**Background**

Operators of remote industrial sites want inspection flights without a pilot on site. They need an outdoor docking station that shelters, charges and releases its own camera quadcopter. The buyer equips and services such sites, so one technician with common keys must be able to look after it. We mould plastics and cut and bend metal, and we buy in motors and electronics.

**Goals**

- 4,000 sets a year. This is a premium product: reliability counts for more than price.
- Flights of at least 25 minutes with 200 g of accessories, a parachute module among them.
- Full recharge within 90 minutes, with nobody touching the aircraft, after landings up to 40 mm off the mark.
- On mains power, the station opens within 15 s in wind up to 12 m/s.
- It measures wind and rain on the spot and gives a camera view of the landing.
- After a mains failure it keeps radio contact for two hours, and can still open and close.

**Constraints**

- Closed, at most 700 mm in each direction, instruments included. Open, at most 1.5 m across.
- At most 40 kg with the aircraft, for two people to carry.
- Bolted to a flat concrete base with four M10 anchors.
- 230 V single-phase supply, 1,000 W at most.
- IP55 when shut; -20 to 40 °C.
- No closing edge may press with more than 150 N where a finger fits.
- A push of 100 N on the outer edge of any opened part must do no harm.
- An emergency stop on the outside halts the opening parts. Without power, one person can open the station by hand.
- We can't work magnesium, and final assembly is by hand at benches.

## Design

**Fitting the rotors under a roof**

The aircraft sets the size of everything, so I start there. With 200 g aboard it weighs about 1.61 kg, or 15.8 N. Four 279 mm rotors carry 3.95 N each. The ideal power is T^1.5/√(2ρA) = 20 W per rotor, so about 29 W at the shaft and 36 W from the battery. With 15 W for electronics, hover takes about 160 W. I choose a 115 Wh pack; 80 % of it gives some 34 minutes. At 4,000 rpm, 29 W is 0.07 N m, against motors rated at 0.1 and 0.15 at peak.

The rotor centres stand 360 mm apart across the aircraft, so the spread blades span 639 mm. The station's double wall takes 35 mm a side. Fixed blades can stop at any heading, so they would need 710 mm before any clearance, and the limit is 700. The blades must fold. Each turns on a shoulder screw with a wave washer for friction. Four acetal bumpers in the closing roof push the blades inward while the rotors turn slowly, so folding needs no motor of its own. That this works from any heading is to be tested.

For the roof I compare one lid, sliding halves and two swinging covers. A single lid hinged 131 mm above the ground would stand 678 mm high when open, beside rotors that turn at about 430 mm on the pad. Sliding halves need long outdoor rails that collect ice and grit. Two covers that swing 90° outward leave their highest edge, the seam seal, at about 411 mm, just below the rotors. I take the covers.

**Getting from a rough landing to a charge**

Contacts would corrode, and a battery changer is a second robot. I charge by induction, 150 W from a coil under the pad to one in the belly. That needs good alignment. The pad is a valley 96 mm wide for a belly 76 mm wide, with hills beside it that rise at about 43°, steep enough for plastic to slide down. The blade bumpers then push the motor pods along the valley. Shut, they stand 0.5 mm off the pods, and their faces slant by 20°, so they also centre the aircraft sideways. Both ends of the valley slope outward to shed rain.

**Moving a cover without trapping a hand**

A cover weighs about 4.15 kg, with its centre some 233 mm above the hinge, which makes 9.5 N m when open. Wind of 12 m/s on 0.27 m² gives about 28 N at 0.25 m, so 7 N m more. I want 30 N m rated. A motor on the hinge axis would need a large gearbox. Instead a 2.4 N m worm gear motor turns a Tr10x12 screw. The screw moves a carriage 134 mm, and a 175 mm link pushes the cover. At 75 rpm that is 15 mm/s, so 9 s.

At 1.9 A the screw gives about 560 N. The link's lever is 63 mm open, which makes 35 N m. The pull acts 30 mm beside the screw, so the guide block sees 17 N m in pitch. The slanted link adds about 13 N m in roll when the cover is open. The block is rated at 57.

The lever grows to 104 mm as the cover shuts, just where fingers are at risk. The controller therefore cuts the current to 0.5 A over the last 40°: 150 N × 0.104 m = 15.6 N m at the end, and about 13.4 N m where this stretch begins. There the weight resists with at most 9.5 × sin 40° = 6.1 N m, so with the wind's 7 only 0.3 N m is left for friction. Whether the cover still closes has to be tried; if not, it must lose weight. I estimate 55 to 80 N at the seam and 110 N at the cheeks that close the covers' ends. Full current returns only in the last degree, when the cover's edge has 7 mm to go, to squeeze the seals.

The worm holds the cover. The screw is too steep to lock, so with a hatch off and the motor's release lever pulled, the cover swings by hand. The stop button cuts the supply of both drives and leaves the controller running.

A person's 100 N on an open cover acts 334 mm from the hinge. With the weight that is 43 N m, which should not reach the link. Each hinge knuckle has a heel that stands on its bracket 15 mm below the pin, at about 1.4 kN. The 8 mm stainless pins see 14 MPa in double shear.

**Metal inside, plastic outside**

Screws in a plastic wall would creep under those hinge loads. Two 2.5 mm S355 bulkheads stand inside the lower body, and their flanges back the hinges, the base brackets and the pad. In each cover a 3 mm aluminium carrier does the same. The large skins are ASA, which stands sunlight. At 4,000 a year the big moulds pay, and moulding gives bosses and seal seats that a thermoformed shell lacks. It asks for draft, even walls and slides for the side openings. Bulkheads and carriers are laser-cut and bent; simple repeated brackets are stamped. Knuckles and drive lugs are sawn from extrusions, because all their shape lies in one section.

The aircraft's hull is PC-ABS. Its arms are glass-filled nylon, stiff and open to radio, so the front ones house the antennas. Magnesium is closed to us, so the gimbal's arms are bent aluminium sheet and its camera case is die-cast aluminium.

**Two kinds of air**

Charging leaves 20 to 25 W in the chamber. A Peltier cooler of about 35 W and a 100 W heater serve only that closed loop, inside a foam box under the pad. Outside air comes through filters in both side walls, passes the hot fins and the electronics, and leaves through the floor. The drives' bay has open windows for the links, so I treat it as wet, drain it and seal it from the electronics with foam.

**Wiring, building and reaching it again**

Each cover's four cables cross beside a hinge in a slack loop. Leads under the pad have loops too, so the pad lifts before anything is unplugged. The gimbal's two leads run through its hollow motors.

Battery and air duct go into the body first. The frame follows, built on a bench with cooler, supply and drives. Then come brackets and cabinet, the covers, and last the pad. Filters, hatches and the floor fan come off from outside. Switches and service sockets sit behind one door. Our screws take hex keys of 1.5 to 4 mm or a cross-head driver. Whether one technician can reach the fan's, 233 mm in under a 55 mm gap, and lift the pad to change the backup battery needs a trial.

**Check against the brief**

- **Closed size:** met. 570 mm across the covers, 602 mm over the stop button, 610 mm to the top of the wind cups.
- **Open width:** met at 1,337 mm, including the wind gauge.
- **Mass:** to be weighed. The design figure is 35.9 kg; my piece-by-piece estimate is nearer 37.5 kg, still inside 40.
- **Flight time and 200 g:** about 34 minutes by estimate, to be tested. The parachute takes 150 g of the 200.
- **Recharge:** 115 Wh / 150 W is 46 minutes before the taper; to be tested, as is centring from 40 mm off.
- **Opening:** 9 s per cover on mains, and the cover with the seam seal starts a moment after the other, so about 10 s in all: met in still air. Behaviour in wind is to be tested.
- **Edge force:** missed near the hinges. Seam and cheeks stay at an estimated 110 N or less in still air, until the last degree. There 560 N × 0.104 m = 58 N m makes about 175 N at the top of the seam and 255 N at its foot before weight and wind are added, so the full current must wait until no fingertip fits. The wind's share is still to be worked out. Worse, the lining's lower edge moves only 54 mm from the hinge axis, where 15.6 N m alone makes about 290 N against the body's side wall. That gap still needs a guard, and so does the one below the hinges, where the cover's skirt swings in toward the wall as it opens: 25 mm from the axis, the drive's 35 N m and the weight's 9.5 make about 1.8 kN. At the end of either movement less than 8 mm is left beside the wall, so a rigid guard has no room. A soft one that folds, and lets the links, knuckles and cables pass, has to be worked out.
- **100 N push:** missed at the cabinet door: 100 N at 216 mm, on a heel 4 mm from the pin, puts some 90 MPa on plastic lugs that yield at about 55. On the covers, to be tested. Their pins hold, at 14 MPa against about 120; knuckle, carrier, hinge bracket and its seat on the body are not yet proven, and must be worked out for a push at a corner, which loads one hinge most.
- **Supply:** met. The 750 W unit draws about 830 W at full load.
- **Mains failure:** to be tested in hard frost. With all loads on, 12 Ah at 4 A is three hours nominal, less at so high a current and in the cold: at -20 °C about half the charge is left, and 6 Ah / 4 A is 1.5 hours. On the battery the controller therefore switches off all but itself, the radio module and the modem with its hub, except around take-off and landing. Those need about 24 W, so it draws at most 2 A, or 4 of those 6 Ah in two hours. The covers move more slowly on the battery.
- **Weather and camera view:** fitted, with a limit. The gauges ride on a cover and lie on their side when it opens, so they read truly only when shut. The station therefore shuts while the aircraft is away, and takes its readings just before it opens. Whether the satellite antennas under the pad see enough sky past the shut covers' aluminium is to be tested.
- **Stop and hand release:** the stop is met. The hand release is fitted; the effort to swing a cover against its screw is to be tested.
- **IP55 and temperature range:** to be tested. The cooler has only about 10 W in hand, so charging may have to wait in strong sun. That could cost the 90 minutes, so two sheets of 15 mm foam lie under each cover's roof, in the 19 mm above the lining. The strip between them, where leads run, the outer third of the roof and the walls are bare. Whether that is enough has to be worked out from the sun's heat, and as the foam's weight leaves only 0.3 N m to spare when a cover closes against the wind, that must be tested with it in place.
- **Anchors:** met, at 450 × 460 mm. The slots forgive a turned pattern but only about 1 mm of wrong spacing, so each station needs a drilling template, which isn't in the model yet.
- **Volume and cost:** the processes suit 4,000 a year; cost is not worked out.

Two more compromises remain. The seam seal sits on one cover, so that cover must always shut first and open last. And the folded blades clear the roof lining by only about 4 mm.

**Still missing from the model that follows**

- Guards at the hinges: no release without them.
- A stay or a yielding hinge for the cabinet door: needed before release too.
- The drilling template for the anchors: needed before the first station is mounted.
- Insulation in the covers' walls and the bare parts of their roofs: no release of the covers before the heat sum shows whether they need it.

design.py (build123d, millimetres) builds the pieces and their assembly, and ends with product, the parts list, where each made piece names the folder of its shop programs. Its other words: bodies: what moves as one, the first standing still; joins: how the copies of a body hold; joints: a tree, each at 0 in the pose drawn; stops: copies that meet at the end of a range; loops: pins that close a linkage; couples: gears, screws, belts and cables; cables: drawn only; order: each copy with the way it comes from, and how far; show: about six seconds of the product at work; stands: false if it is held, hung or bolted down; mounted: what a wall, door or bench holds; yearly: how many are made in a year; spec: the ratings, loads, sizes and flows of such a product; drives: what moves each axis; tools: tool points with their payload; balances: it walks, flies, swims or balances. Part 1 of 5:

FILE: design.py
"""Drone docking station with two swing covers, and its quadcopter hovering above the pad."""

import functools
import math
from bisect import bisect
from itertools import accumulate

from build123d import *


DRAFT = 0.6  # degrees, on the large mouldings
LEAN = math.tan(math.radians(DRAFT))
SIDES = (1, -1)
CORNERS = ((1, 1), (-1, 1), (-1, -1), (1, -1))
SHUT_OFF = math.tan(math.radians(3))  # the lean of an edge along which the halves of a mould shut on each other
RIB_ROOT = 0.4  # radius at the root of a rib or a locating rim; other inside corners of mouldings take half the wall

# Lower body
BASE_Z, RIM_Z = 55, 296
TUB_X, TUB_Y, TUB_R = 246, 268, 12  # half sizes at the bottom, corner radius
TUB_WALL = 3.5
FLOOR_Z = BASE_Z + TUB_WALL
RIM_X, RIM_Y = (half + (RIM_Z - BASE_Z) * LEAN for half in (TUB_X, TUB_Y))
PLINTH_X, PLINTH_Z, PLINTH_FLAT = 269, 94, 244
NOTCH_TOP, NOTCH_FOOT, NOTCH_Z = 125, 47, 255  # half widths and floor of the dip in each side wall
SLOT_Y, SLOT_W, SLOT_Z, SLOT_H = -233, 56, 223, 86  # window for each drive link
HATCH_X, HATCH_Z, HATCH_W, HATCH_H, HATCH_T = 114, 162, 96, 104, 1.6
HATCH_SCREW, HATCH_NOTCH = -43, (18, 4.5)  # below the hatch's middle, and the arch in its foot
FILTER_WIDE, FILTER_NARROW, FILTER_Z, FILTER_H, FILTER_T = 236, 148, 149, 98, 2.5
FILTER_EDGE, FILTER_SCREW, FILTER_DROP, MAT_T, MAT_R = 8, 43, 2, 5, 6
HARNESS_Y, HARNESS_Z, HARNESS_HOLE = -168, 140, 18
SIDE_LAMP_Z = 222
INSERT_HOLE = 4
GASKET_W, GASKET_T, GASKET_SEAT = 4, 2, 1.35  # foam, squeezed by a third
RIM_LIP, RIM_TAPE, RIM_SEAT = 1, 4, 2.8  # the lip outside the rim's foam tape, which the pad squeezes by 30 %
DRAINS, DRAIN_D = [(a * 205, b * 215) for a, b in CORNERS], 3
SITE_EARTH, LUG_ROOM, WASHER_T = (78, 234), (42, 18), 1.6  # the floor is open under the whole of an M6 ring lug

# Cabinet face; u runs to the right for one who stands before it
PANEL_U, PANEL_Z, PANEL_W, PANEL_H, PANEL_T = -99.5, 184.5, 255, 208, 3
PANEL_SCREWS = [(u, z) for u in (-220, 21) for z in (103, 271)]
PANEL_DATUM, PANEL_SLOT = PANEL_SCREWS[2], (4.8, 3.6)  # panel and wall don't shrink alike: one hole is round, the others are slots that point to it
OPENING_U, OPENING_Z, OPENING_W, OPENING_H = -99, 175, 226, 168
DOOR_U, DOOR_Z, DOOR_W, DOOR_H, DOOR_T = -99, 192.5, 220, 122, 4
DOOR_SCREWS, DOOR_WELL = [(2, 140), (2, 245)], (12, 0.5)
DOOR_AXIS, DOOR_BARREL, DOOR_SWING = DOOR_U - DOOR_W / 2 + DOOR_T, 3.3, 120
DOOR_EYE, DOOR_LUG, DOOR_LUGS, DOOR_HEEL = 8.4, 6, [DOOR_Z + s * 49 for s in SIDES], 3
DOOR_PIN, DOOR_PIN_HOLE = (3, 20), 3.1
HANDLE_U, HANDLE_W, HANDLE_H, HANDLE_DEEP = -33, 40, 60, 10
WELL_U, WELL_W, WELL_H, WELL_DEEP, WELL_WALL = -100, 188, 96, 22, 2.5
DOOR_RIB, DOOR_RIBS = (170, 2.4, 14), [DOOR_Z + s * 42 for s in SIDES]
PANEL_RIB, PANEL_RIBS = (2, 20), (-140, -100, -60)  # a rim inside the wall's opening, tied to the well, keeps the gasket squeezed
DOOR_GASKET, PANEL_GASKET = (WELL_W + 3, WELL_H + 3, 6, WELL_U, DOOR_Z), (OPENING_W + 1, OPENING_H + 1, 6, OPENING_U, OPENING_Z)  # their openings
RAIL_Z = 188  # top-hat rail 35 x 7.5 to EN 60715
SWITCHGEAR = {"Surge protector": (-173, 36), "Surge breaker": (-141.5, 27), "Mains switch": (-110, 36), "Battery switch": (-69.5, 27), "Service module": (-45.5, 21), "Network protector": (-26, 18)}
FASCIA_WINDOWS = [(-141.5, 100), (-50, 67)]
TEST_SOCKETS = [(-120, 223), (-103, 223)]
INLETS, INLET_HOLE = [(-186, 109), (-12, 109)], 20.4
PLATE_U, PLATE_Z, PLATE_W, PLATE_H, PLATE_T = 125, 133, 176, 107, 1.5
PLATE_SCREWS = [(a * (PLATE_W / 2 - 5), b * (PLATE_H / 2 - 5)) for a, b in CORNERS]
STOP_U, STOP_Z, STOP_HOLE, GUARD_T = 130, 252, 22.3, 1.5  # 22 mm command device to IEC 60947-5-1
GUARD = (46, 74)

# Base brackets, from the corner between their two webs
FOOT_X, FOOT_Y, FOOT_SIZE, FOOT_T, FOOT_FLANGE = 125, 130, 140, 3, 30
FOOT_BOLTS, FOOT_SCREW, FOOT_ROW = (72, 104), 88, -15
ANCHOR = 100  # slot for the site's M10 expansion anchor

# Inner frame
FRAME_Y, FRAME_T, FRAME_REACH = 186, 2.5, 256  # outer face of each bulkhead, and where its flanges end
TAB_Z, EAR_Z = 292, (70, 177)
DECK_Z, DECK_T, DECK_X0, DECK_X1, DECK_TOP = 203, 2, -130, 30, 268
DECK_SCREWS, DECK_SCREW_Z = (-105, 5), 258
BEAM_X, BEAM_Z, BEAM_W, BEAM_SCREW_Z = 224, 262, 28, 279
FRAME_GROMMETS = {-1: [(0, 85), (-170, 262), (170, 262)], 1: [(-60, 250), (95, 250), (60, 95)]}
PILOT = {2.2: 1.7, 2.9: 2.3, 3.5: 2.8, 4.2: 3.3}  # for tapping screws
CLINCH = {3: (4.2, 6.3, 1.5), 4: (5.4, 7.9, 2), 5: (6.4, 8.7, 2), 6: (8.7, 11, 4)}  # shank, body, height
EARTH_X, EARTH_ROWS, TOOTHED_T = 130, (84, 100, 116), 0.5  # one stud each for the inlet, the supply and the surge protector
BAY_SEAL_T, FOAM_PRESS = 5, 1.2  # how far an edge of foam is pressed in

# Climate unit and supply
DUCT_HALF, DUCT_WALL, DUCT_END, DUCT_LEAN = 54, 10, TUB_X - TUB_WALL - 0.5, 1.5
ROOM_INLET_X, ROOM_VENT = -160, (40, 52)  # the outer fan also draws air past the supply and the inverter
AIR_BOX, AIR_BOX_WALL, FAN_LEDGE, HEATER_LEDGE, SUMP_Z = (-122, 62, 53), 8, 252, 264, 211  # from x, to x, half width
SUMP_X, SUMP_HOLE, SPOUT = 41, 6, (18, 196)
SINK_X, HOT_L, HOT_W, HOT_H, COLD_L, COLD_W, COLD_H, SINK_BASE = -50, 140, 96, 48, 110, 66, 45, 7
PELTIER, PELTIER_T, PELTIER_PITCH = 40, 4, 56
PROBE, PROBE_HOLE, PROBE_DROP, PROBE_WAY = (6, 30), (6.1, 31), 5, (5, 7)  # in the hot sink's base, between the modules; its lead lies in a groove of the duct
AIR_SENSOR, AIR_SENSOR_AT = (12, 8, 10), (44, -35.5)  # beside the heater, in the air that comes back from the chamber
FLOOD_SENSOR, FLOOD_SENSOR_AT = (24, 16, 6), (-160, -110)
HOT_SCREWS = [(SINK_X + a * 62, b * 42) for a, b in CORNERS]
CLAMP_SCREWS = [(SINK_X + a * 28, b * 24) for a, b in CORNERS]
OUTER_FAN, OUTER_FAN_H, OUTER_FAN_PITCH, FLOOR_POST = 92, 25, 82.5, 10
OUTLET, OUTLET_T, OUTLET_SCREWS = (140, 104), 1.5, [(SINK_X + a * 62, b * 35) for a, b in CORNERS]
BATTERY_X, BATTERY_Y, BATTERY = 116, -129, (151, 98, 95)  # 12 V 12 Ah block
STRAP_Y, STRAP_W, STRAP_T, STRAP_EAR = -152, 24, 1.5, 89
SUPPLY_X, SUPPLY_Z, SUPPLY = -120, 128, (225, 124, 41)
SUPPLY_HOLES = [(a * 75, b * 25) for a, b in CORNERS]
CONTROLLER_AT, CONTROLLER, BOARD_T, BOARD_POST = (-50, -112), (140, 100), 1.6, 10
BOARD_CORNER = 3
CONTROLLER_HOLES = [(a * 65, b * 45) for a, b in CORNERS]
CONTROLLER_PLUGS = {
    "inner fan": (-52, 42), "cooler": (-36, 42), "heater": (-19, 42), "outer fan": (-3, 42), "radio": (14, 42), "inverter": (32, 42), "service": (50, 42),
    "supply": (62, 24), "battery": (62, 5), "stop": (62, -12),
    "left motor": (-50, -42), "left ends": (-28, -42), "left cover": (-9, -42), "right cover": (9, -42), "right ends": (28, -42), "right motor": (50, -42),
    "sink probe": (-63, 25), "flood sensor": (-63, 15), "air sensor": (-63, -10), "side lamp": (-63, -22),
}
RADIO_AT, INVERTER_AT, MODULE_PITCH = (-85, 115), (-10, 115), 104
FUSE_AT = (32, 112)

# Landing pad
PAD_WALL, DECK_LEVEL, VALLEY_Z, VALLEY_HALF, VALLEY_TOP, RIDGE_Z = 3.5, 308, 282, 48, 110, 378
PAD_LEAN = math.tan(math.radians(1))
GABLE_HALF, GABLE_Z, GABLE_TIP, GABLE_WALL = 65, 357, 286, 2.5
RAMP_X, RAMP_FALL, RAMP_RISE = 208, 0.25, 0.5  # both ends of the valley fall toward the edge, and shed its rain
RAMP_Z = VALLEY_Z - (BEAM_X - RAMP_X) * RAMP_FALL
CORNER_SCREWS = [(a * 230, b * 250) for a, b in CORNERS]
PAD_SCREWS = [(*p, TAB_Z) for p in CORNER_SCREWS] + [(a * BEAM_X, 0, BEAM_Z) for a in SIDES]
PLUG_D, PLUG_TIGHT, CAP_T, END_PLUG = 9, 0.2, 1, (18, 16)
CORNER_CAP = [(11, 11, 8), (-14, 11, 1), (-14, 7, 1), (7, -14, 1), (11, -14, 1)]
MARKER, MARKER_T = [(236, 124), (236, 234), (212, 258), (102, 258)], 0.3
VENT, VENT_PITCH = 6.4, 8.4
EDGE_VENT, EDGE_VENTS = (26, 3.5), [(x, s * 42.5) for x in (-24, 6, 36) for s in SIDES]  # beside the aircraft's belly, which covers the small grille
GRILLE_X, INNER_FAN, INNER_FAN_PITCH, INNER_FAN_H = -74, 60, 50, 15
COIL_X, HEATER_X, HEATER, UNDER_PAD, PAD_POST = -16, 27, (40, 56, 18), 36, 8
RTK_SPOTS, RTK = [(s * 190, 220) for s in SIDES], (50, 10)  # under the rear decks

# Covers, drawn shut on the +x side
HINGE_X, HINGE_Z, HINGE_Y, SWING = 262, 131, 220, 90
COVER_X, COVER_Y, ROOF_Z, COVER_WALL, SEAM = 285, 291.5, 465, 3, 1.5
LEG_X, LEG_Z, SKIRT_Z, CHAMFER_X = 221, 108, 121, 244
ARCH_X, ARCH_Z, ARCH_FOOT = 168, 360, 281
LAMP_Z, LAMP_W, LAMP_H = 349, 24, 56
MAST_X, MOUND_H, MAST_H, MAST_D, MAST_FLANGE, MAST_PCD, MAST_WALL = 200, 6, 92, 44, 72, 60, 2.5
MAST_EYES, MAST_BORE, MAST_DRAFT = (70, 46), 8, 0.8  # camera, lamp and the hole for the wind sensor's lead
MAST_FOOT, MAST_STRIP, MAST_SEAM = 3.5, (6, 16, 78), 0.5  # its flange, the raised strip on its back, and the seam down each side
RAIN_AT, RAIN_D, RAIN_PCD = (197, -198), 140, 126
LINER_Z, LINER_Y, LINER_X, LINER_WALL, LINER_EDGE = 440, 256, 254.5, 2.5, 22
LINER_LOW, LINER_END, LINER_KNEE, LINER_HALF, RIM_LOW = 185, 313, 346, 205, 370
LINER_LEG, LINER_LIP = 250.5, 293  # its side wall reaches down past the pad's skirt
SIDE_SEAL, END_SEAL_T, END_SEAL_TOP, SEAM_PAD_T, SEAL_MEET = (12, 7), 4, 321, 5, -0.7  # foam; the side seal is squeezed by a quarter
SHELF_Z, SHELF_END, SHELF_MID = 352, 188, 202
LINER_SCREWS = [(x, s * y) for x in (42, 100) for y in (105, 200) for s in SIDES]
LINER_STAY, LINER_PLAY = (112, 12), 0.6  # the stay carries the gate; it and the rim stand clear of the shell
LINER_POSTS = [(s * 145, 230) for s in SIDES]
ROOF_FOAM, ROOF_FOAM_T, ROOF_FOAM_HOLE = (28, 185, 38, 250), 15, 10  # from x, to x, from y, to y; leads run between a cover's two sheets
CHEEK_SCREWS, CHEEK_LOW, CHEEK_Y, CHEEK_STEP, CHEEK_TOP, CHEEK_WALL = [(62, 342), (160, 328)], 296, 260.5, 272, 366, 2.5
# Shut, the bumpers stand 0.5 off the four motor pods: they slide the aircraft along the valley, and their slant across it, onto the coil
BUMPER_Y, BUMPER_Z, BUMPER_W, BUMPER_H, BUMPER_T, BUMPER_WALL = 206, 401, 80, 72, 30, 2.5
BUMPER_FLAT, BUMPER_FOOT, BUMPER_SLANT, BUMPER_PLAY, BUMPER_SEAT = 36, 6, 20, 0.5, 2
BUMPER_HOLES = [(a * 28, b * 27) for a, b in CORNERS]
MODEM_X, MODEM, MODEM_WALL, MODEM_EARS, MODEM_HOLE = 150, (62, 50, 30), 2, [(a * 22, b * 31) for a, b in CORNERS], 14
INNER_EYES = (44, 66)  # camera and lamp in the -x cover
ROOF_Y, EAVE = 279, 0.9  # half width of the flat roof, and the slope of the facet beside it
SEAL_FOOT, SEAL_CREST = CHEEK_TOP + SEAM_PAD_T, -13.5
HUB_Z, CLIP_Z, HARNESS_X = 415, 210, 266
HARNESS = [(-4.6, 5), (0.9, 4), (4.4, 1.4), (6.6, 1.4)]  # place and diameter of its cables: supply and CAN, Ethernet, two antennas
MAST_RING, MAST_GROOVE = (46, 2), (2.7, 1.5)  # O-ring 46 x 2, squeezed by 25 %
CARRIER_X, CARRIER_T, CARRIER_Z, CARRIER_HALF = 277, 3, 449, 245  # sheet frame inside each cover
CARRIER_SCREWS = [(x, s * y) for x, y in ((260, 50), (260, 150), (228, 100), (228, 200)) for s in SIDES]

# Hinges and cover drives
PIN_D, PIN_PLAY, BUSH_D, CLIP_GROOVE, CLIP_T = 8, 0.04, 10, 7, 0.9
KNUCKLE_W, KNUCKLE_R, KNUCKLE_SCREWS = 30, 9, (22, 40)
BRACKET_T, FORK = 2.5, 33
HEEL = (11, 19)  # from the pin: open, the knuckle's heel stands on the bracket's foot
BRACKET_SCREWS, FORK_SCREWS = [(s * 19, 31) for s in SIDES], [(s * 6.5, 0) for s in SIDES]
HINGE_BASE = HINGE_X - TUB_X - (HINGE_Z - BASE_Z) * LEAN  # from the wall to the pin
PIN_GRIP = FORK + 2 * BRACKET_T
LUG_X, LUG_Z, LUG_W, LUG_SCREWS = 245, 234, 28.6, (-18, 18)
LINK_L, LINK_W, LINK_T, LINK_GAP, LUG_FACE = 175, 18, 8, 1.1, -239
SCREW_Y, SCREW_Z, SCREW_D, SCREW_LEAD = -214, 219, 10, 12
MOTOR_FACE, TAIL_FACE, TAIL_HOLE = 42, 233, 12  # the motor and the nut guide the screw; its tail runs free in the bracket
MOTOR_HOLES = [(a * 8, b * 14) for a, b in CORNERS]
DRIVE_FEET = [(15, s * 25) for s in SIDES]
CRADLE_T, CRADLE_HALF, CRADLE_SCREWS = 4, 34, [(a * 20, b * 26) for a, b in CORNERS]
GUIDE_X, GUIDE_L, GUIDE_H, GUIDE_SCREWS = 144, 190, 16, (-80, -40, 0, 40, 80)
RUNNER_L, RUNNER_X, RUNNER_HOLES = 58, 6, [(a * 12.5, b * 12.5) for a, b in CORNERS]  # long block, set outward of the stud
CARRIAGE_IN, CARRIAGE_OUT, CARRIAGE_H, LEAD_IN = -15, 24, 36, 0.5
NUT_D, NUT_PLAY, NUT_SCREWS = 16, 0.4, [(-14, s * 7) for s in SIDES]  # the nut finds its place on the screw before it is tightened
CARRIAGE_HOLES = [(RUNNER_X + x, z) for x, z in RUNNER_HOLES]
STUD_SEAT, STUD_HOLE = 12, 7
CROSS_D, CROSS_L, CROSS_WALL, CROSS_CHAMFER, CROSS_SLOT = 2.5, 12, 0.5, 0.5, 0.3  # spring pin to ISO 8752
PIN_OPEN = (HINGE_X + LUG_Z - HINGE_Z, HINGE_Z + HINGE_X - LUG_X)
CARRIAGE_OPEN = PIN_OPEN[0] - math.sqrt(LINK_L**2 - (SCREW_Z - PIN_OPEN[1]) ** 2)
CARRIAGE_SHUT = LUG_X - math.sqrt(LINK_L**2 - (SCREW_Z - LUG_Z) ** 2)
LINK_SLOPE = math.degrees(math.asin((SCREW_Z - PIN_OPEN[1]) / LINK_L))
END_SWITCHES, END_SWITCH_Z, END_SWITCH_EAR = (60, 194), 241, 7  # they sense the steel guide block across 1.5 of air

# Aircraft; its origin lies under the middle of the four rotors, level with its feet
HOVER_Z = 544
ROTOR_X, ROTOR_Y = 145.5, 180
SKIN, SPLIT_Z, CROWN_Z, BELLY_Z, KEEL_Z = 1.5, 70, 95, 18, 3
TAIL_X, NOSE_X, BAY_X, CHIN_Z = -70, 140, 80, 64
# Plan of the fuselage at each height: z, how far the flanks, the tail and the nose draw in
HULL_ROWS = [(BELLY_Z, 2.6, 4, 3), (35, 1.4, 2.2, 1.8), (52, 0.5, 0.9, 0.8), (SPLIT_Z, 0, 0, 0)]
CROWN_ROWS = [(SPLIT_Z, 0, 0, 0), (78, 0.6, 0.8, 1), (85, 2.4, 3, 5), (90, 5.5, 6.5, 12), (93.5, 10, 11, 21), (CROWN_Z, 14, 15, 28)]
PLAN = [(TAIL_X, 44, 15), (10, 41, 400), (84, 45, 130), (NOSE_X, 39, 17)]  # x, half width, corner radius
FRONT_ARM, REAR_ARM = (144, 60), (157, 127)  # socket to motor, heading from +x
# Arm sections: share of the length, half width, underside, top, fullness, parting height
ARM_ROOT, SPIGOT = (15, -10, 10, 3, 0), 16
ARM_ROWS = [(0.02, *ARM_ROOT), (0.16, 16.5, -7, 20, 3, 7), (0.47, 16, 11, 39, 3, 27), (0.75, 15, 30, 52, 3, 43), (0.89, 17, 38, 56, (4.5, 3), 48)]
POD, POD_R = (39, 56, (6, 2.6), 49), 19
ARM_SKIN, ARM_PEG, ARM_SCREWS = 1.3, -7, ((0.3, 15.5), (0.82, 46))
FILLED_PILOT = 1.9  # for a 2.2 tapping screw in glass-filled nylon
ARM_BUMP, SEAT_Z, SEAT_D = (0.56, 38), 57, 31
MOTOR_D, MOTOR_H, MOTOR_PCD, BELL_HOLES = 32, 17.5, 16, 6
ADAPTER_T, BLADE_PIVOT, BLADE_ROOT, BLADE_T, SHIM_T, WAVE_GAP = 3.5, 11, 5, 2.4, 0.3, 0.6
BLADE_FOLD, BLADE_THREAD = 90, 3
# Blade sections from its pivot: x, leading edge, trailing edge, pitch angle, thickness
BLADE_ROWS = [(9, 4.3, -4.3, 0, 1.9), (18, 6, -8, 13, 2.2), (36, 10, -16, 21, 2.2), (60, 10, -15, 16, 2), (88, 8, -12, 11.5, 1.7), (112, 5, -9.5, 9, 1.4), (124, 1.5, -8, 8, 1.2), (128.5, -2.5, -7, 8, 1.1)]
BLADE_EDGE = 0.8  # blunt edges
DOME_X, DOME_D, DOME_Z = -36, 32, 131
BOX_X, BOX = 66, (74, 58, 49)  # the accessory on the back
BOX_SCREWS = [(BOX_X - BOX[0] / 2 - 8, s * 17) for s in SIDES] + [(BOX_X + BOX[0] / 2 + 4, 0)]
BAY_LID_X, BAY_LID, BAY_LID_T, BAY_DEEP = 31.5, (55, 26), 1.2, 4  # over the bay for an optional modem
BAY_LID_SCREWS = [(BAY_LID_X + a * 24, b * 9.5) for a, b in CORNERS]
PAYLOAD_X, PAYLOAD_NECK, USB_C = 70, (4.6, 10.4), (2.4, 8.25, 6.5)  # the accessory's plug to USB Type-C
PACK_X1, PACK_W, PACK_H = 54, 55, 42
PACK_Z = BELLY_Z + SKIN
POSTS, POST_Z = [(x, s * 31) for x in (-30, 40) for s in SIDES], 63.5
NOSE_SCREWS = [(116, s * 35) for s in SIDES]  # beside the gimbal, where a driver reaches them
PACK_RIB, PACK_PINS, PACK_PIN = 3.4, (11, -11), (3, 6)  # ribs guide the battery, and pins on its socket carry its nose
SOCKET_SCREWS, SOCKET_EAR = [(PACK_X1 + 4, s * 20) for s in SIDES], 6
ESC, ESC_X, SMALL_BOARD_T = (80, 70), 5, 1.2
MAIN, MAIN_X = (64, 50), 58  # it hangs in the top shell with its sockets down
MAIN_HOLES = [(a * 28, b * 21) for a, b in CORNERS]
PHASE_PITCH = 9
ESC_PADS = {"battery": (35.5, 4), "motor": (18, 31.5), "light": (35.5, 23), "signal": (-35.5, 0)}
MAIN_PLUGS = {"motor board": (19, -8), "vision computer": (19, 7), "gimbal": (28, -11.5), "radio": (28, 0), "payload": (28, 9.5), "receiver": (-28, -12), "blower": (-28, 7.5), "beacon": (-28, 14)}
COMPUTER, COMPUTER_X, COMPUTER_Z = (50, 46), 41, 12.5  # under the hull's floor, over the belly's heat sink
HULL_GATE = (12, 16)  # a stub under the floor, beside the computer, that carries the gate and touches nothing
COMPUTER_HOLES = [(a * 20, b * 20) for a, b in CORNERS]
AIR_RADIO, AIR_RADIO_X, AIR_RADIO_SCREWS = (30, 34, 7), 108, [(100, s * 21) for s in SIDES]
AERIAL, AERIAL_TOP = (4, 20), 46  # in the bump of each front arm
BELLY_X0, BELLY_X1, BELLY_HALF = -61, 79, 38
BELLY_SINK, BELLY_LIGHT_X, RANGER_X, RANGER = (40, 32), 14, 69, (8, 18)
FEET = [(x, s * 28) for x in (-48, 66) for s in SIDES]
EYE_D = 9
SIDE_EYES, SIDE_EYE_Z, FRONT_EYE_Y, FRONT_EYE_Z = (29, -38), 26, 27, 77
SERVICE = {"Service port": (4, 52, 12), "Link button": (-12, 52, 6)}  # x, z and diameter, on the left flank
SIDE_VENTS = (-8, -1, 6)
TOP_EYES, DOWN_EYES = [(-10, s * 19) for s in SIDES], [(-51, s * 15) for s in SIDES]
BLOWER_X, BEACON_X, UNDER_CROWN = 3, -58, 87

# Gimbal
PAN_X, CAMERA_X, CAMERA_Z = 104, 132, 31
CAMERA, CAMERA_R, CAMERA_WALL = (36, 44, 42), 10, 1.3
GIMBAL_D, GIMBAL_H, GIMBAL_PCD = 22, 8, 14  # flat motors
YOKE_T, YOKE_HALF = 2, 30
TILT_BEARING, TILT_PIN = (7, 3), (3, 6)  # seat of a 683, and its pin
TILT_RANGE = [-135, 45]
TILT_PEG, TILT_PEG_R, TILT_SLOT = (3, 2.3), 7, (3.6, 175)  # a peg on the camera's lid stops at both ends of a curved slot in the yoke
YOKE_LEAD_X = 110  # where the leads pass through the yoke's arm
BOND_GAP = 0.04  # room for retaining compound
DAMPERS, DAMPER_H, HANGER_T = [(PAN_X + a * 11, b * 23) for a, b in CORNERS], 6, 1.5
HANGER_Z = CHIN_Z + SKIN + DAMPER_H
ROLL_X = 90  # the roll motor's back


# Modelling aids

CUT = Mode.SUBTRACT


def tan(degrees):
    return math.tan(math.radians(degrees))


def polar(radius, count, start=0):
    return [(radius * math.cos(a := math.radians(start + k * 360 / count)), radius * math.sin(a)) for k in range(count)]


def at(point, up=(0, 0, 1), x=None):
    """A place with its z along up."""
    return Plane(origin=point, x_dir=x, z_dir=up).location


def outline(corners, plane=Plane.XY):
    """A flat face through corners (u, v), or (u, v, radius) where they are rounded."""
    spots, ends = [Vector(*c[:2]) for c in corners], []
    for k, (here, corner) in enumerate(zip(spots, corners)):
        back, on = (spots[k - 1] - here).normalized(), (spots[(k + 1) % len(spots)] - here).normalized()
        radius, half = corner[2] if len(corner) > 2 else 0, math.radians(back.get_angle(on)) / 2
        run, bulge = radius / math.tan(half), radius / math.sin(half) - radius
        ends.append((here + back * run, here + (back + on).normalized() * bulge, here + on * run) if radius else (here,))
    edges = []
    for this, following in zip(ends, ends[1:] + ends[:1]):
        edges += [Edge.make_three_point_arc(*this)] if len(this) > 1 else []
        edges += [Edge.make_line(this[-1], following[0])] if (this[-1] - following[0]).length > 1e-6 else []
    return plane.location * Face(Wire(edges))


def oblong(width, height, radius=0, u=0, v=0):
    return [(u + a * width / 2, v + b * height / 2, radius) for a, b in CORNERS]


def slab(corners, plane, start, end):
    return Solid.extrude(outline(corners, plane.offset(start)), plane.z_dir * (end - start))


def upright(corners, z0, z1):
    return slab(corners, Plane.XY, z0, z1)


def across(corners, y0, y1):
    """A prism along y through corners (x, z)."""
    return slab(corners, Plane.XZ, -y1, -y0)


def along(corners, x0, x1):
    """A prism along x through corners (y, z)."""
    return slab(corners, Plane.YZ, x0, x1)


def block(x0, x1, y0, y1, z0, z1):
    return upright([(x0, y0), (x1, y0), (x1, y1), (x0, y1)], z0, z1)


def stack(levels, ruled=True):
    """A loft through (z, corners)."""
    return Solid.make_loft([outline(corners, Plane.XY.offset(z)).outer_wire() for z, corners in levels], ruled)


def taper(width, height, radius, z0, z1, draft=1.0, u=0, v=0):
    """A rounded block that has these sizes at z0 and draws in toward z1."""
    less = abs(z1 - z0) * tan(draft)
    return stack([(z0, oblong(width, height, radius, u, v)), (z1, oblong(width - 2 * less, height - 2 * less, radius and max(radius - less, 0.2), u, v))])


def post(d, z0, z1, draft=1.0, u=0, v=0):
    """A round boss or hole that has this diameter at z0 and draws in toward z1."""
    plane, long = Plane((u, v, z0), (1, 0, 0), (0, 0, z1 - z0)), abs(z1 - z0)
    return Solid.make_cone(d / 2, d / 2 - long * tan(draft), long, plane) if draft else Solid.make_cylinder(d / 2, long, plane)


def rod(d, z0, z1, u=0, v=0):
    return post(d, z0, z1, 0, u, v)


def turned(profile):
    """A solid of revolution about z through corners (r, z)."""
    return Solid.revolve(outline(profile, Plane.XZ), 360, Axis.Z)


def strip(path, thickness):
    """The section of a sheet that is bent along path, its middle line, with an inner radius of one thickness."""
    spots, sides = [Vector(*p) for p in path], ([], [])
    ways = [(b - a).normalized() for a, b in zip(spots, spots[1:])]
    for here, before, after in zip(spots, ways[:1] + ways, ways + ways[-1:]):
        mitre, turn = Vector(-(before + after).Y, (before + after).X) / (1 + before.dot(after)), before.cross(after).Z
        for side, corners in zip(SIDES, sides):
            spot = here + mitre * (side * thickness / 2)
            corners.append((spot.X, spot.Y, 0 if abs(turn) < 1e-6 else thickness * (1 if turn * side > 0 else 2)))
    return sides[0] + sides[1][::-1]


def faceted(faces, wall=0.0, radius=0.0):
    """The convex body behind faces (point, outward normal), with its edges rounded; with wall, the room inside it."""
    solid, inset = Solid.make_box(1600, 1600, 1600, Plane((-800, -800, -800))), radius or wall
    for point, normal in faces:
        solid = solid.split(Plane(point, z_dir=normal).offset(-inset), Keep.BOTTOM)
    return solid.offset_3d([], radius - wall, kind=Kind.ARC) if radius else solid


def edges_at(shape, spots):
    """The edge that runs through each of these spots; a fillet follows it round its corners."""
    edges = shape.edges()
    return [min(edges, key=lambda edge: edge.distance_to(spot)) for spot in spots]


def inside_edges(solid):
    """The edges at which two faces meet in a sharp inside corner."""
    normals = {}
    for face in solid.faces():
        for edge in face.edges():
            normals.setdefault(edge, []).append(face.normal_at(edge @ 0.5))
    return [edge for edge, (a, *b) in normals.items() if b and a.get_angle(b[0]) > 15 and solid.is_inside(edge @ 0.5 + (a - b[0]).normalized() * 0.1)]


def eased(solid, radius, *spots):
    """The solid, rounded along the edges through these spots."""
    return solid.fillet(radius, edges_at(solid, spots))


def section(x, y0, y1, z0, z1, n, mid, slope, side):
    """The outline across X at x: y0 to y1 wide at height mid, z0 to z1 high, n for its fullness. Both halves lean in from mid by slope, the draft."""
    y, half, edges = (y0 + y1) / 2, (y1 - y0) / 2, []
    for high, power in zip((z1 - mid, z0 - mid), n if isinstance(n, tuple) else (n, n)):
        lean = min(slope * abs(high), 0.6 * half)
        turns = [k * math.pi / 400 for k in range(401)]
        rise = [abs(math.sin(t)) ** (2 / power) if 0 < k < 400 else 0 for k, t in enumerate(turns)]
        fine = [Vector(x, y + (half - lean * r) * math.copysign(abs(math.cos(t)) ** (2 / power), math.cos(t)), mid + high * r) for t, r in zip(turns, rise)]
        run = [0, *accumulate((b - a).length for a, b in zip(fine, fine[1:]))]
        spots = [(bisect(run, s := run[-1] * k / 12) - 1, s) for k in range(1, 12)]
        points = [fine[0], *(fine[i] + (fine[i + 1] - fine[i]) * ((s - run[i]) / (run[i + 1] - run[i])) for i, s in spots), fine[-1]]
        ways = [Vector(0, -lean, way * high).normalized() * (run[-1] / 12) for way in (1, -1)]
        edges.append(Edge.make_spline(points, ways, parameters=list(range(13)), scale=False))
    return Wire([edges[side < 0], Edge.make_line((x, y0, mid), (x, y1, mid))] if side else edges)


def rounded(row, depth):
    """Rows that close an end over depth, as a barrel about z that narrows at its tip."""
    x, y0, y1, z0, z1, n, mid = row
    steps = [(f, 1 - (1 - f) ** 4 * 1.3) for f in (0.12, 0.2, 0.3, 0.4, 0.5, 0.6, 0.7, 0.8, 0.87, 0.93, 0.97, 0.99, 1)]
    return [(x + depth * (1 - math.sqrt(1 - f * f)), y0 * f, y1 * f, mid + (z0 - mid) * high, mid + (z1 - mid) * high, n, mid) for f, high in steps]


def even(rows, count=30):
    """Rows at even steps, on curves that pass through the given ones and never overshoot them."""
    flat = [(*r[:5], *(r[5] if isinstance(r[5], tuple) else (r[5], r[5])), r[6]) for r in rows]
    steps = [math.hypot(b[0] - a[0], max(abs(v - u) for u, v in zip(a[1:5], b[1:5]))) for a, b in zip(flat, flat[1:])]
    rates = [[(v - u) / h for u, v in zip(a, b)] for a, b, h in zip(flat, flat[1:], steps)]
    slopes = [rates[0], *([2 * p * q / (p + q) if p * q > 0 else 0 for p, q in zip(a, b)] for a, b in zip(rates, rates[1:])), rates[-1]]
    out = []
    for i in range(count):
        s, k = i * sum(steps) / (count - 1), 0
        while k < len(steps) - 1 and s > steps[k]:
            s, k = s - steps[k], k + 1
        t, h = s / steps[k], steps[k]
        r = [(1 + 2 * t) * (1 - t) ** 2 * a + t * (1 - t) ** 2 * h * p + t * t * (3 - 2 * t) * b + t * t * (t - 1) * h * q for a, b, p, q in zip(flat[k], flat[k + 1], slopes[k], slopes[k + 1])]
        out.append((*r[:5], (r[5], r[6]), r[7]))
    return out


def sculpted(rows, side, wall=0.0, tip=0.0, draft=2.0):
    """One half of a smooth body along X, open at its start; with wall, the room inside it, which reaches past the start and the parting."""
    if wall:
        near = [(rows[max(k - 1, 0)], rows[min(k + 1, len(rows) - 1)]) for k in range(len(rows))]
        rows = [(r[0], *(r[i] + wall * math.hypot(1, (b[i] - a[i]) / (b[0] - a[0])) * (1 if i % 2 else -1) for i in range(1, 5)), *r[5:]) for r, (a, b) in zip(rows, near)]
        rows = [(rows[0][0] - 1, *rows[0][1:]), *rows[1:-1], (rows[-1][0] - wall, *rows[-1][1:])]
    rows = even(rows[:-1] + rounded(rows[-1], wall - tip)[::-1])
    rows = [(*r[:6], r[6] - side * bool(wall)) for r in rows]
    near = [(rows[max(k - 1, 0)], rows[min(k + 1, len(rows) - 1)]) for k in range(len(rows))]
    steep = [min(math.hypot(1, (b[2] - a[2]) / (b[0] - a[0])), 4) for a, b in near]
    return Solid.make_loft([section(*r, tan(draft) * s, side) for r, s in zip(rows, steep)])


def wall_place(heading, u=0, z=0, out=0):
    """A place on the outside of the lower body's wall that looks toward heading: x to the right, y up the wall, z out of it."""
    half = TUB_Y if heading % 180 else TUB_X
    return Rot(0, 0, heading) * Pos(half - BASE_Z * LEAN, 0, 0) * Rot(0, DRAFT, 0) * Plane.YZ.location * Pos(u, z, out)


def side_place(side, y, z, out=0):
    """A place on the +x or the -x wall."""
    return wall_place(90 - 90 * side, side * y, z, out)


def cabinet(u, z, out=0):
    return wall_place(90, u, z, out)


FOOT_PLACES = [Pos(a * FOOT_X, b * FOOT_Y) * Rot(0, 0, 90 * k) for k, (a, b) in enumerate(CORNERS)]
FOOT_BOLT_SPOTS = [(a * (FOOT_X + FOOT_ROW), b * (FOOT_Y + v)) for a, b in CORNERS for v in FOOT_BOLTS]
FOOT_SCREW_SPOTS = [(a * (FOOT_X + FOOT_SCREW), b * (FOOT_Y + FOOT_ROW)) for a, b in CORNERS]
HINGE_PLACES = [side_place(a, b * HINGE_Y, HINGE_Z + HINGE_BASE * LEAN) for a in SIDES for b in SIDES]
HINGE_SCREW_PLACES = [p * Pos(*spot) for p in HINGE_PLACES for spot in BRACKET_SCREWS]
FORK_SCREW_PLACES = [p * Pos(*spot) for p in HINGE_PLACES for spot in FORK_SCREWS]
HATCH_PLACES = [wall_place(270, s * HATCH_X, HATCH_Z) for s in SIDES]
FILTER_PLACES = {FILTER_NARROW: side_place(1, 0, FILTER_Z), FILTER_WIDE: side_place(-1, 0, FILTER_Z)}
WALL_INSERTS = [*(p * Pos(0, HATCH_SCREW) for p in HATCH_PLACES), *(p * Pos(0, FILTER_SCREW) for p in FILTER_PLACES.values()), *(cabinet(u, z) for u, z in PANEL_SCREWS)]
OUTER_FAN_SPOTS = [(SINK_X + a * OUTER_FAN_PITCH / 2, b * OUTER_FAN_PITCH / 2) for a, b in CORNERS]
STRAP_SPOTS = [(BATTERY_X + s * STRAP_EAR, STRAP_Y) for s in SIDES]


# Lower body and what hangs on its walls


def tub_body(wall=0.0, top=RIM_Z):
    return taper(2 * (TUB_X - wall + wall * LEAN), 2 * (TUB_Y - wall + wall * LEAN), TUB_R - wall, BASE_Z + wall, top, -DRAFT)


def plinth_body(wall=0.0):
    faces = [((0, 0, BASE_Z - 2 * wall), (0, 0, -1))] + [((s * PLINTH_X, 0, PLINTH_Z - 0.5), (s * 0.02, 0, 1)) for s in SIDES]
    faces += [((s * PLINTH_X, 0, BASE_Z), (s, 0, 0.02)) for s in SIDES] + [((0, s * TUB_Y, BASE_Z), (0, s, -LEAN)) for s in SIDES]
    faces += [((a * PLINTH_FLAT, b * TUB_Y, BASE_Z), (a, b, 0.15)) for a, b in CORNERS]
    return faceted(faces, wall)


def notch_cut(reach=300):
    """All that lies above the lower body's rim."""
    half = [(NOTCH_FOOT, NOTCH_Z), (NOTCH_TOP, RIM_Z), (reach, RIM_Z), (reach, RIM_Z + 150)]
    return along(half + [(-y, z) for y, z in half[::-1]], -reach, reach)


def tub_room():
    return eased(tub_body(TUB_WALL, RIM_Z + 1), TUB_WALL / 2, (TUB_X - TUB_WALL, 0, FLOOR_Z))


def plinth_pockets():
    pockets = (plinth_body(TUB_WALL) - Pos(0, 0, -TUB_WALL - 1) * tub_body() - block(-TUB_X + 6, TUB_X - 6, -300, 300, 0, 200)).solids()
    return [eased(p, TUB_WALL / 2, *((math.copysign(x, p.center().X), 0, PLINTH_Z) for x in (TUB_X, PLINTH_X))) for p in pockets]


def wall_openings():
    """The windows and holes in the four walls."""
    through = lambda w, h, r, u=0, v=0: taper(w, h, r, 0.5, -TUB_WALL - 6, 1, u, v)
    windows = [side_place(s, SLOT_Y, SLOT_Z) * through(SLOT_W, SLOT_H, 18) for s in SIDES] + [cabinet(OPENING_U, OPENING_Z) * through(OPENING_W, OPENING_H, 6)]
    windows += [p * through(HATCH_W - 12, HATCH_H - 22, 6, 0, 5) for p in HATCH_PLACES]
    windows += [p * through(w - 2 * FILTER_EDGE, FILTER_H - 2 * FILTER_EDGE - 4, 8, 0, -FILTER_DROP) for w, p in FILTER_PLACES.items()]
    holes = [(p, INSERT_HOLE) for p in WALL_INSERTS] + [(p, 5.5) for p in HINGE_SCREW_PLACES] + [(p, 4.5) for p in FORK_SCREW_PLACES]
    holes += [(side_place(s, HARNESS_Y, HARNESS_Z), HARNESS_HOLE) for s in SIDES] + [(side_place(1, 0, SIDE_LAMP_Z), 10.1), (cabinet(STOP_U, STOP_Z), STOP_HOLE)]
    holes += [(cabinet(PLATE_U + u, PLATE_Z + z), PILOT[2.2]) for u, z in PLATE_SCREWS]
    return windows + [p * rod(d, 1, -TUB_WALL - 1) for p, d in holes]


def floor_openings():
    """The holes for the base brackets, the site's earth lead, the drains and the outer fan"""
    holes = [post(PILOT[4.2], BASE_Z, FLOOR_Z + FLOOR_POST, 0.5, *p) for p in FOOT_SCREW_SPOTS] + [post(6.8, BASE_Z, FLOOR_Z, 1, *p) for p in FOOT_BOLT_SPOTS]
    holes += [rod(INSERT_HOLE, BASE_Z, FLOOR_Z + 3, *p) for p in OUTLET_SCREWS] + [post(DRAIN_D, BASE_Z, FLOOR_Z, 1, *p) for p in DRAINS] + [post(SUMP_HOLE, BASE_Z, FLOOR_Z, 1, SUMP_X)]
    lug_room = taper(*LUG_ROOM, 8, BASE_Z, FLOOR_Z, 1, SITE_EARTH[0] - (LUG_ROOM[0] - LUG_ROOM[1]) / 2, SITE_EARTH[1])
    return holes + [lug_room, taper(OUTER_FAN + 2, OUTER_FAN + 2, 4, BASE_Z, FLOOR_Z, 2, SINK_X)]


def rim_rebate():
    return tub_body(RIM_LIP, RIM_Z + 2) & Pos(0, 0, -RIM_SEAT) * notch_cut()


def make_lower_body():
    with BuildPart() as tub:
        add([tub_body(), plinth_body()])
        fillet(edges_at(tub, [(s * TUB_X, 0, PLINTH_Z) for s in SIDES]), TUB_WALL / 2)
        add([tub_room(), notch_cut(), rim_rebate(), *plinth_pockets(), *wall_openings()], mode=CUT)
        add([post(9, FLOOR_Z - 1, FLOOR_Z + FLOOR_POST, 1, *p) for p in STRAP_SPOTS + FOOT_SCREW_SPOTS] + [post(8.5, FLOOR_Z - 1, FLOOR_Z + 3, 1, *p) for p in OUTLET_SCREWS])  # floor bosses
        add([taper(96, 2.6, 1, FLOOR_Z - 1, FLOOR_Z + 8, 1, BATTERY_X, BATTERY_Y + s * (BATTERY[1] / 2 + 1.5)) for s in SIDES])  # the battery's fence
        add([post(PILOT[4.2], FLOOR_Z + FLOOR_POST, FLOOR_Z - 2, 0.5, *p) for p in STRAP_SPOTS] + floor_openings(), mode=CUT)
    return tub.part


def make_fan_grille():
    with BuildPart() as grille:
        with BuildSketch():
            RectangleRounded(*OUTLET, 6)
            for x in range(-40, 41, 8):
                with Locations((x, 0)):
                    SlotOverall(2 * math.sqrt(44**2 - x**2), 5.5, rotation=90, mode=CUT)
            for places, d in ((OUTER_FAN_SPOTS, CLINCH[4][0]), (OUTLET_SCREWS, 3.4)):
                with Locations(*((x - SINK_X, y) for x, y in places)):
                    Circle(d / 2, mode=CUT)
        extrude(amount=OUTLET_T)
    return grille.part


def make_hatch():
    with BuildPart() as hatch:
        add(taper(HATCH_W, HATCH_H, 9, 0, HATCH_T, 3))
        add(taper(HATCH_W - 12.6, HATCH_H - 22.6, 6, 0, -6, 2, 0, 5))  # locating rim
        add(taper(HATCH_W - 15.6, HATCH_H - 25.6, 4.5, -6, 0, 2, 0, 5), mode=CUT)
        outer, inner = (HATCH_W - 12.6) / 2, (HATCH_W - 15.6) / 2
        fillet(edges_at(hatch, [(outer, 0, 0)]), RIB_ROOT)
        fillet(edges_at(hatch, [(inner, 0, 0)]), HATCH_T / 2)
        wide, high = HATCH_NOTCH
        add([rod(3.4, -1, HATCH_T + 1, 0, HATCH_SCREW), taper(wide, 4 * high, high * 1.8, HATCH_T, 0, 3, 0, -HATCH_H / 2 - high)], mode=CUT)
    return hatch.part


def filter_frame(width):
    inner_w, inner_h = width - 2 * FILTER_EDGE - 0.6, FILTER_H - 2 * FILTER_EDGE - 4.6
    with BuildPart() as grille:
        add(taper(width, FILTER_H, 14, 0, FILTER_T, 2))
        add(taper(inner_w, inner_h, 8, 0, -MAT_T, 2, 0, -FILTER_DROP))
        add(taper(inner_w - 4, inner_h - 4, 6, -MAT_T, 0, 1, 0, -FILTER_DROP), mode=CUT)
        bays = round(width / 50)
        with BuildSketch(Plane.XY.offset(-1)):
            with Locations((0, -FILTER_DROP)):
                with GridLocations((inner_w - 10) / bays, 8, bays, 8):
                    Rectangle((inner_w - 10) / bays - 4, 4.5)
        extrude(amount=FILTER_T + 2, mode=CUT)
        add(rod(3.4, -1, FILTER_T + 1, 0, FILTER_SCREW), mode=CUT)
    return grille.part


def make_wide_filter():
    return filter_frame(FILTER_WIDE)


def make_narrow_filter():
    return filter_frame(FILTER_NARROW)


def filter_mat(width):
    with BuildPart() as mat:
        with BuildSketch():
            RectangleRounded(width - 2 * FILTER_EDGE - 6, FILTER_H - 2 * FILTER_EDGE - 10, MAT_R)
        extrude(amount=MAT_T)
    return mat.part


def make_wide_mat():
    return filter_mat(FILTER_WIDE)


def make_narrow_mat():
    return filter_mat(FILTER_NARROW)


def cabinet_well(wall=0.0):
    well = taper(WELL_W + 2 * wall, WELL_H + 2 * wall, 5 + wall, PANEL_T - wall, -WELL_DEEP - wall, 2, WELL_U, DOOR_Z)
    return eased(well, WELL_WALL / 2 + wall, (WELL_U, DOOR_Z + WELL_H / 2 + wall, -WELL_DEEP - wall))


def gasket_edges(opening):
    """The outer and the inner edge of a gasket."""
    width, height, radius, u, v = opening
    return oblong(width + 2 * GASKET_W, height + 2 * GASKET_W, radius + GASKET_W, u, v), oblong(*opening)


def gasket(opening, z0=0, z1=GASKET_T):
    with BuildPart() as band:
        for corners, mode in zip(gasket_edges(opening), (Mode.ADD, CUT)):
            add(upright(corners, z0, z1), mode=mode)
    return band.part


def make_door_gasket():
    return gasket(DOOR_GASKET)


def make_panel_gasket():
    return gasket(PANEL_GASKET)


def panel_ribs():
    (thick, deep), wide, high = PANEL_RIB, OPENING_W - 1, OPENING_H - 1
    rim = taper(wide, high, 6, 0, -deep, DRAFT, OPENING_U, OPENING_Z) - taper(wide - 2 * thick, high - 2 * thick, 6 - thick, 0, -deep, -DRAFT, OPENING_U, OPENING_Z)
    return [rim, *(taper(thick, high - thick, 0, 0, -deep, DRAFT, u, OPENING_Z) for u in PANEL_RIBS)]


PANEL_SLOT_PLACES = [at((*p, 0), x=Vector(p) - Vector(PANEL_DATUM)) for p in PANEL_SCREWS if p != PANEL_DATUM]


def panel_moulding():
    grooves = [gasket(DOOR_GASKET, PANEL_T - GASKET_SEAT, PANEL_T), gasket(PANEL_GASKET, 0, GASKET_SEAT)]
    with BuildPart() as panel:
        add([taper(PANEL_W, PANEL_H, 9, 0, PANEL_T, 10, PANEL_U, PANEL_Z), cabinet_well(WELL_WALL)])
        fillet(edges_at(panel, [(WELL_U, DOOR_Z + WELL_H / 2 + WELL_WALL, 0)]), WELL_WALL / 2)
        add([post(8, 0.5, -4, 1, u, z) for u, z in DOOR_SCREWS] + panel_ribs())
        add(cabinet_well(), mode=CUT)
        fillet(inside_edges(panel.solid()), RIB_ROOT)
        add([taper(DOOR_EYE, DOOR_LUG, 0.5, PANEL_T, PANEL_T + DOOR_T + DOOR_EYE / 2, 1, DOOR_AXIS, z) for z in DOOR_LUGS])
        add(grooves, mode=CUT)
        add([upright(oblong(w, 46.5, 1, u, RAIL_Z), -WELL_DEEP - 4, -WELL_DEEP + 1) for u, w in FASCIA_WINDOWS], mode=CUT)
        add([rod(9.1, -WELL_DEEP - 4, -WELL_DEEP + 1, u, z) for u, z in TEST_SOCKETS], mode=CUT)
        holes = [(PANEL_DATUM, 3.4)] + [(p, INSERT_HOLE) for p in DOOR_SCREWS] + [(p, INLET_HOLE) for p in INLETS]
        add([rod(d, -5, PANEL_T + 1, *p) for p, d in holes], mode=CUT)
        with BuildSketch():
            with Locations(*PANEL_SLOT_PLACES):
                SlotOverall(*PANEL_SLOT)
        extrude(amount=PANEL_T, mode=CUT)
    return panel.part


def make_cabinet_panel():
    with BuildPart() as panel:
        add(panel_moulding())
        add([at((DOOR_AXIS, z, PANEL_T + DOOR_T), (0, 1, 0)) * rod(DOOR_PIN[0] + 0.2, -DOOR_LUG, DOOR_LUG) for z in DOOR_LUGS], mode=CUT)
    return panel.part


def door_handle(wall=0.0):
    pocket = taper(HANDLE_W + 2 * wall, HANDLE_H + 2 * wall, 4 + wall, DOOR_T - wall, DOOR_T - HANDLE_DEEP - wall, 6, HANDLE_U, DOOR_Z)
    return eased(pocket, WELL_WALL / 2 + wall, (HANDLE_U, DOOR_Z + HANDLE_H / 2 + wall, DOOR_T - HANDLE_DEEP - wall))


def door_rebate():
    """What is cut from the door's edge for its barrel."""
    edge = lambda z: (DOOR_AXIS + 1.5 + (DOOR_T - z) * SHUT_OFF, z)
    return across([(DOOR_AXIS - 40, -1), edge(-1), edge(DOOR_T), (DOOR_AXIS - 40, DOOR_T)], DOOR_Z - DOOR_H, DOOR_Z + DOOR_H)


DOOR_PIN_PLACES = [at((DOOR_AXIS, DOOR_Z + s * DOOR_H / 2, DOOR_T), (0, s, 0)) for s in SIDES]

def door_moulding():
    swing = math.radians(DOOR_SWING)
    heel = DOOR_T + (DOOR_T - DOOR_HEEL / 2 * math.sin(swing)) / -math.cos(swing)  # it meets the panel when the door is open
    with BuildPart() as door:
        add([taper(DOOR_W, DOOR_H, 5, 0, DOOR_T, 2, DOOR_U, DOOR_Z), door_handle(WELL_WALL)])
        fillet(inside_edges(door.solid()), WELL_WALL / 2)
        add([taper(*DOOR_RIB[:2], 1, 0, -DOOR_RIB[2], 1, WELL_U, z) for z in DOOR_RIBS])
        fillet(inside_edges(door.solid()), RIB_ROOT)
        add(door_rebate(), mode=CUT)
        add([DOOR_PIN_PLACES[0] * rod(2 * DOOR_BARREL, 0, -DOOR_H), taper(DOOR_HEEL, 86, 0.3, heel, DOOR_T, -2, DOOR_AXIS, DOOR_Z)])
        add([taper(1.45 * DOOR_EYE, DOOR_LUG + 0.4, 0, -1, 9, -0.6, DOOR_AXIS, z) for z in DOOR_LUGS], mode=CUT)
        add(door_handle(), mode=CUT)
        add(taper(3, HANDLE_H - 8, 1, DOOR_T - HANDLE_DEEP - 1, DOOR_T, 2, HANDLE_U + 8, DOOR_Z))  # finger rib
        add([rod(3.4, -1, DOOR_T + 1, *p) for p in DOOR_SCREWS] + [post(DOOR_WELL[0], DOOR_T, DOOR_T - DOOR_WELL[1], 10, *p) for p in DOOR_SCREWS], mode=CUT)
    return door.part


def make_cabinet_door():
    with BuildPart() as door:
        add(door_moulding())
        add([p * rod(DOOR_PIN_HOLE, 0, -DOOR_PIN[1] - 1) for p in DOOR_PIN_PLACES], mode=CUT)
    return door.part


def make_rating_plate():
    with BuildPart() as plate:
        with BuildSketch():
            RectangleRounded(PLATE_W, PLATE_H, 5)
            with Locations(*PLATE_SCREWS):
                Circle(1.25, mode=CUT)
        extrude(amount=PLATE_T)
    return plate.part


def make_stop_guard():
    with BuildPart() as guard:
        add(taper(*GUARD, 18, 0, 30, 1.5))
        add(taper(41, 69, 15.5, 30, GUARD_T, 0.6), mode=CUT)
        fillet(inside_edges(guard.solid()), GUARD_T / 2)
        add(along([(-22, GUARD_T), (22, GUARD_T), (27, 31), (-27, 31)], -30, 30), mode=CUT)  # open at both sides for the hand
        add(rod(STOP_HOLE, -1, 3), mode=CUT)
    return guard.part


def make_base_bracket():
    t = FOOT_T
    path = [(FOOT_SIZE / 2, t / 2), (t / 2, t / 2), (t / 2, BASE_Z - t / 2), (-FOOT_FLANGE, BASE_Z - t / 2)]
    with BuildPart() as foot:
        with BuildSketch():
            add(outline([(2 * t, 2 * t), (FOOT_SIZE, 2 * t), (FOOT_SIZE, FOOT_SIZE - 25, 5), (FOOT_SIZE - 25, FOOT_SIZE, 5), (2 * t, FOOT_SIZE)]))
        extrude(amount=t)
        add([across(strip(path, t), 12, FOOT_SIZE), along(strip(path, t), 12, FOOT_SIZE)])
        with BuildSketch():
            with Locations((ANCHOR, ANCHOR)):
                SlotOverall(30, 12, rotation=-45)
            with Locations((42, 42)):
                Circle(15)
            with Locations((34, 126), (126, 34), (72, 126), (126, 72)):
                Circle(3.5)
        extrude(amount=t, mode=CUT)
        row = [(v, 6.6) for v in FOOT_BOLTS] + [(FOOT_SCREW, 4.5)]
        add([rod(d, BASE_Z - t - 1, BASE_Z + 1, *spot) for v, d in row for spot in ((FOOT_ROW, v), (v, FOOT_ROW))], mode=CUT)
    return foot.part


# Inner frame


def frame_face(side, x, z, out=0):
    """A place on the outer face of the front (-1) or rear (1) bulkhead, with its y up."""
    return at((x, side * (FRAME_Y + out), z), (0, side, 0), (-side, 0, 0))


DRIVES = [Pos(0, 0, SCREW_Z) * Rot(0, turn, 0) for turn in (0, 180)]  # each drive's x runs outward along its screw
DRIVE_BRACKETS = [d * Pos(TAIL_FACE, -FRAME_Y, 0) * Rot(0, 180, 0) for d in DRIVES]
CRADLE_SCREW_PLACES = [frame_face(-1, x, SCREW_Z + z) for x, z in CRADLE_SCREWS]
DRIVE_FOOT_PLACES = [b * at((x, 0, z), (0, -1, 0)) for b in DRIVE_BRACKETS for x, z in DRIVE_FEET]
GUIDE_SCREW_PLACES = [frame_face(-1, s * (GUIDE_X + x), SCREW_Z) for s in SIDES for x in GUIDE_SCREWS]
END_SWITCH_PLACES = [frame_face(-1, s * x, END_SWITCH_Z) for s in SIDES for x in END_SWITCHES]
SWITCH_SCREW_PLACES = [p * Pos(s * END_SWITCH_EAR, 0) for p in END_SWITCH_PLACES for s in SIDES]
RAIL_SCREWS = [frame_face(1, -WELL_U + s * 75, RAIL_Z) for s in SIDES]
EARTH_STUDS = [frame_face(1, EARTH_X, z) for z in EARTH_ROWS]


def bulkhead_holes(side):
    """Places and diameters of the round holes in a bulkhead's web."""
    holes = [(frame_face(side, x, DECK_SCREW_Z), 4.5) for x in DECK_SCREWS] + [(frame_face(side, s * BEAM_X, BEAM_SCREW_Z), 4.5) for s in SIDES]
    holes += [(frame_face(side, x, z), 25) for x, z in FRAME_GROMMETS[side]]
    if side < 0:
        return holes + [(p, CLINCH[4][0]) for p in DRIVE_FOOT_PLACES + CRADLE_SCREW_PLACES] + [(p, CLINCH[3][0]) for p in GUIDE_SCREW_PLACES + SWITCH_SCREW_PLACES]
    return holes + [(frame_face(1, SUPPLY_X + x, SUPPLY_Z + z), 4.5) for x, z in SUPPLY_HOLES] + [(p, CLINCH[4][0]) for p in RAIL_SCREWS + EARTH_STUDS]


def bulkhead(side):
    t, web, reach = FRAME_T, side * (FRAME_Y - FRAME_T / 2), side * FRAME_REACH
    edge = lambda z: TUB_X - TUB_WALL - 2 * t + (z - BASE_Z) * LEAN
    low, high = FLOOR_Z + 2 * t, TAB_Z - 2 * t
    with BuildPart() as sheet:
        add(across([(-edge(low), low), (edge(low), low), (edge(high), high), (-edge(high), high)], web - t / 2, web + t / 2))
        add(along(strip([(web, low + 10), (web, FLOOR_Z + t / 2), (reach, FLOOR_Z + t / 2)], t), -170, 170))
        tab = strip([(web, high - 10), (web, TAB_Z - t / 2), (reach + side * 4, TAB_Z - t / 2)], t)
        add([along(tab, s * 222 - 16, s * 222 + 16) for s in SIDES])
        for s in SIDES:  # flanges that back the hinges
            ear = strip([(s * web, -TUB_WALL - 12), (s * web, -TUB_WALL - t / 2), (s * reach, -TUB_WALL - t / 2)], t)
            add(side_place(s, 0, 0) * across(ear, *EAR_Z))
        add([p * rod(d, 1, -t - 1) for p, d in bulkhead_holes(side)], mode=CUT)
        add([rod(CLINCH[6][0], FLOOR_Z - 1, FLOOR_Z + t + 1, x, y) for x, y in [*FOOT_BOLT_SPOTS, SITE_EARTH] if y * side > 0], mode=CUT)
        add([rod(CLINCH[4][0], TAB_Z - t - 1, TAB_Z + 1, x, y) for x, y, *_ in PAD_SCREWS if y * side > 0], mode=CUT)
        add([p * rod(CLINCH[d][0], 0, -TUB_WALL - t - 1) for d, places in ((5, HINGE_SCREW_PLACES), (4, FORK_SCREW_PLACES)) for p in places if p.position.Y * side > 0], mode=CUT)
    return sheet.part


def make_front_bulkhead():
    return bulkhead(-1)


def make_rear_bulkhead():
    return bulkhead(1)


def bay_seal_corners():
    """It follows the floor, the wall and the pad's underside, and shuts the wet bay of the drives off from the rest."""
    wall = lambda z: TUB_X - TUB_WALL + (z - BASE_Z) * LEAN + FOAM_PRESS
    low, deck, ridge = FLOOR_Z - FOAM_PRESS, DECK_LEVEL - PAD_WALL + FOAM_PRESS, RIDGE_Z - PAD_WALL + FOAM_PRESS
    beam, top, foot = BEAM_W / 2 + 0.3, TAB_Z - 1.7, BEAM_Z - DECK_T - 2
    outer = [(110, ridge), (119.5, ridge - 2.7), (152, deck), (wall(deck) - 4.2, deck), (wall(deck), deck - 4.2), (wall(low), low, TUB_WALL / 2 + FOAM_PRESS)]
    inner = [(168, low), (168, 70), (229, 70), (229, foot), (BEAM_X + beam, foot), (BEAM_X + beam, top), (BEAM_X - beam, top), (BEAM_X - beam, 277)]
    half = outer + inner
    return half + [(-x, *rest) for x, *rest in half[::-1]]


def foam(corners, thickness):
    with BuildPart() as seal:
        add(upright(corners, 0, thickness))
    return seal.part


def make_bay_seal():
    return foam(bay_seal_corners(), BAY_SEAL_T)


def bridge(z, top, x0, x1):
    """A channel between the two bulkheads, with its underside at z and its ends turned up."""
    y, mid = FRAME_Y - FRAME_T - DECK_T / 2, z + DECK_T / 2
    return along(strip([(-y, top), (-y, mid), (y, mid), (y, top)], DECK_T), x0, x1)
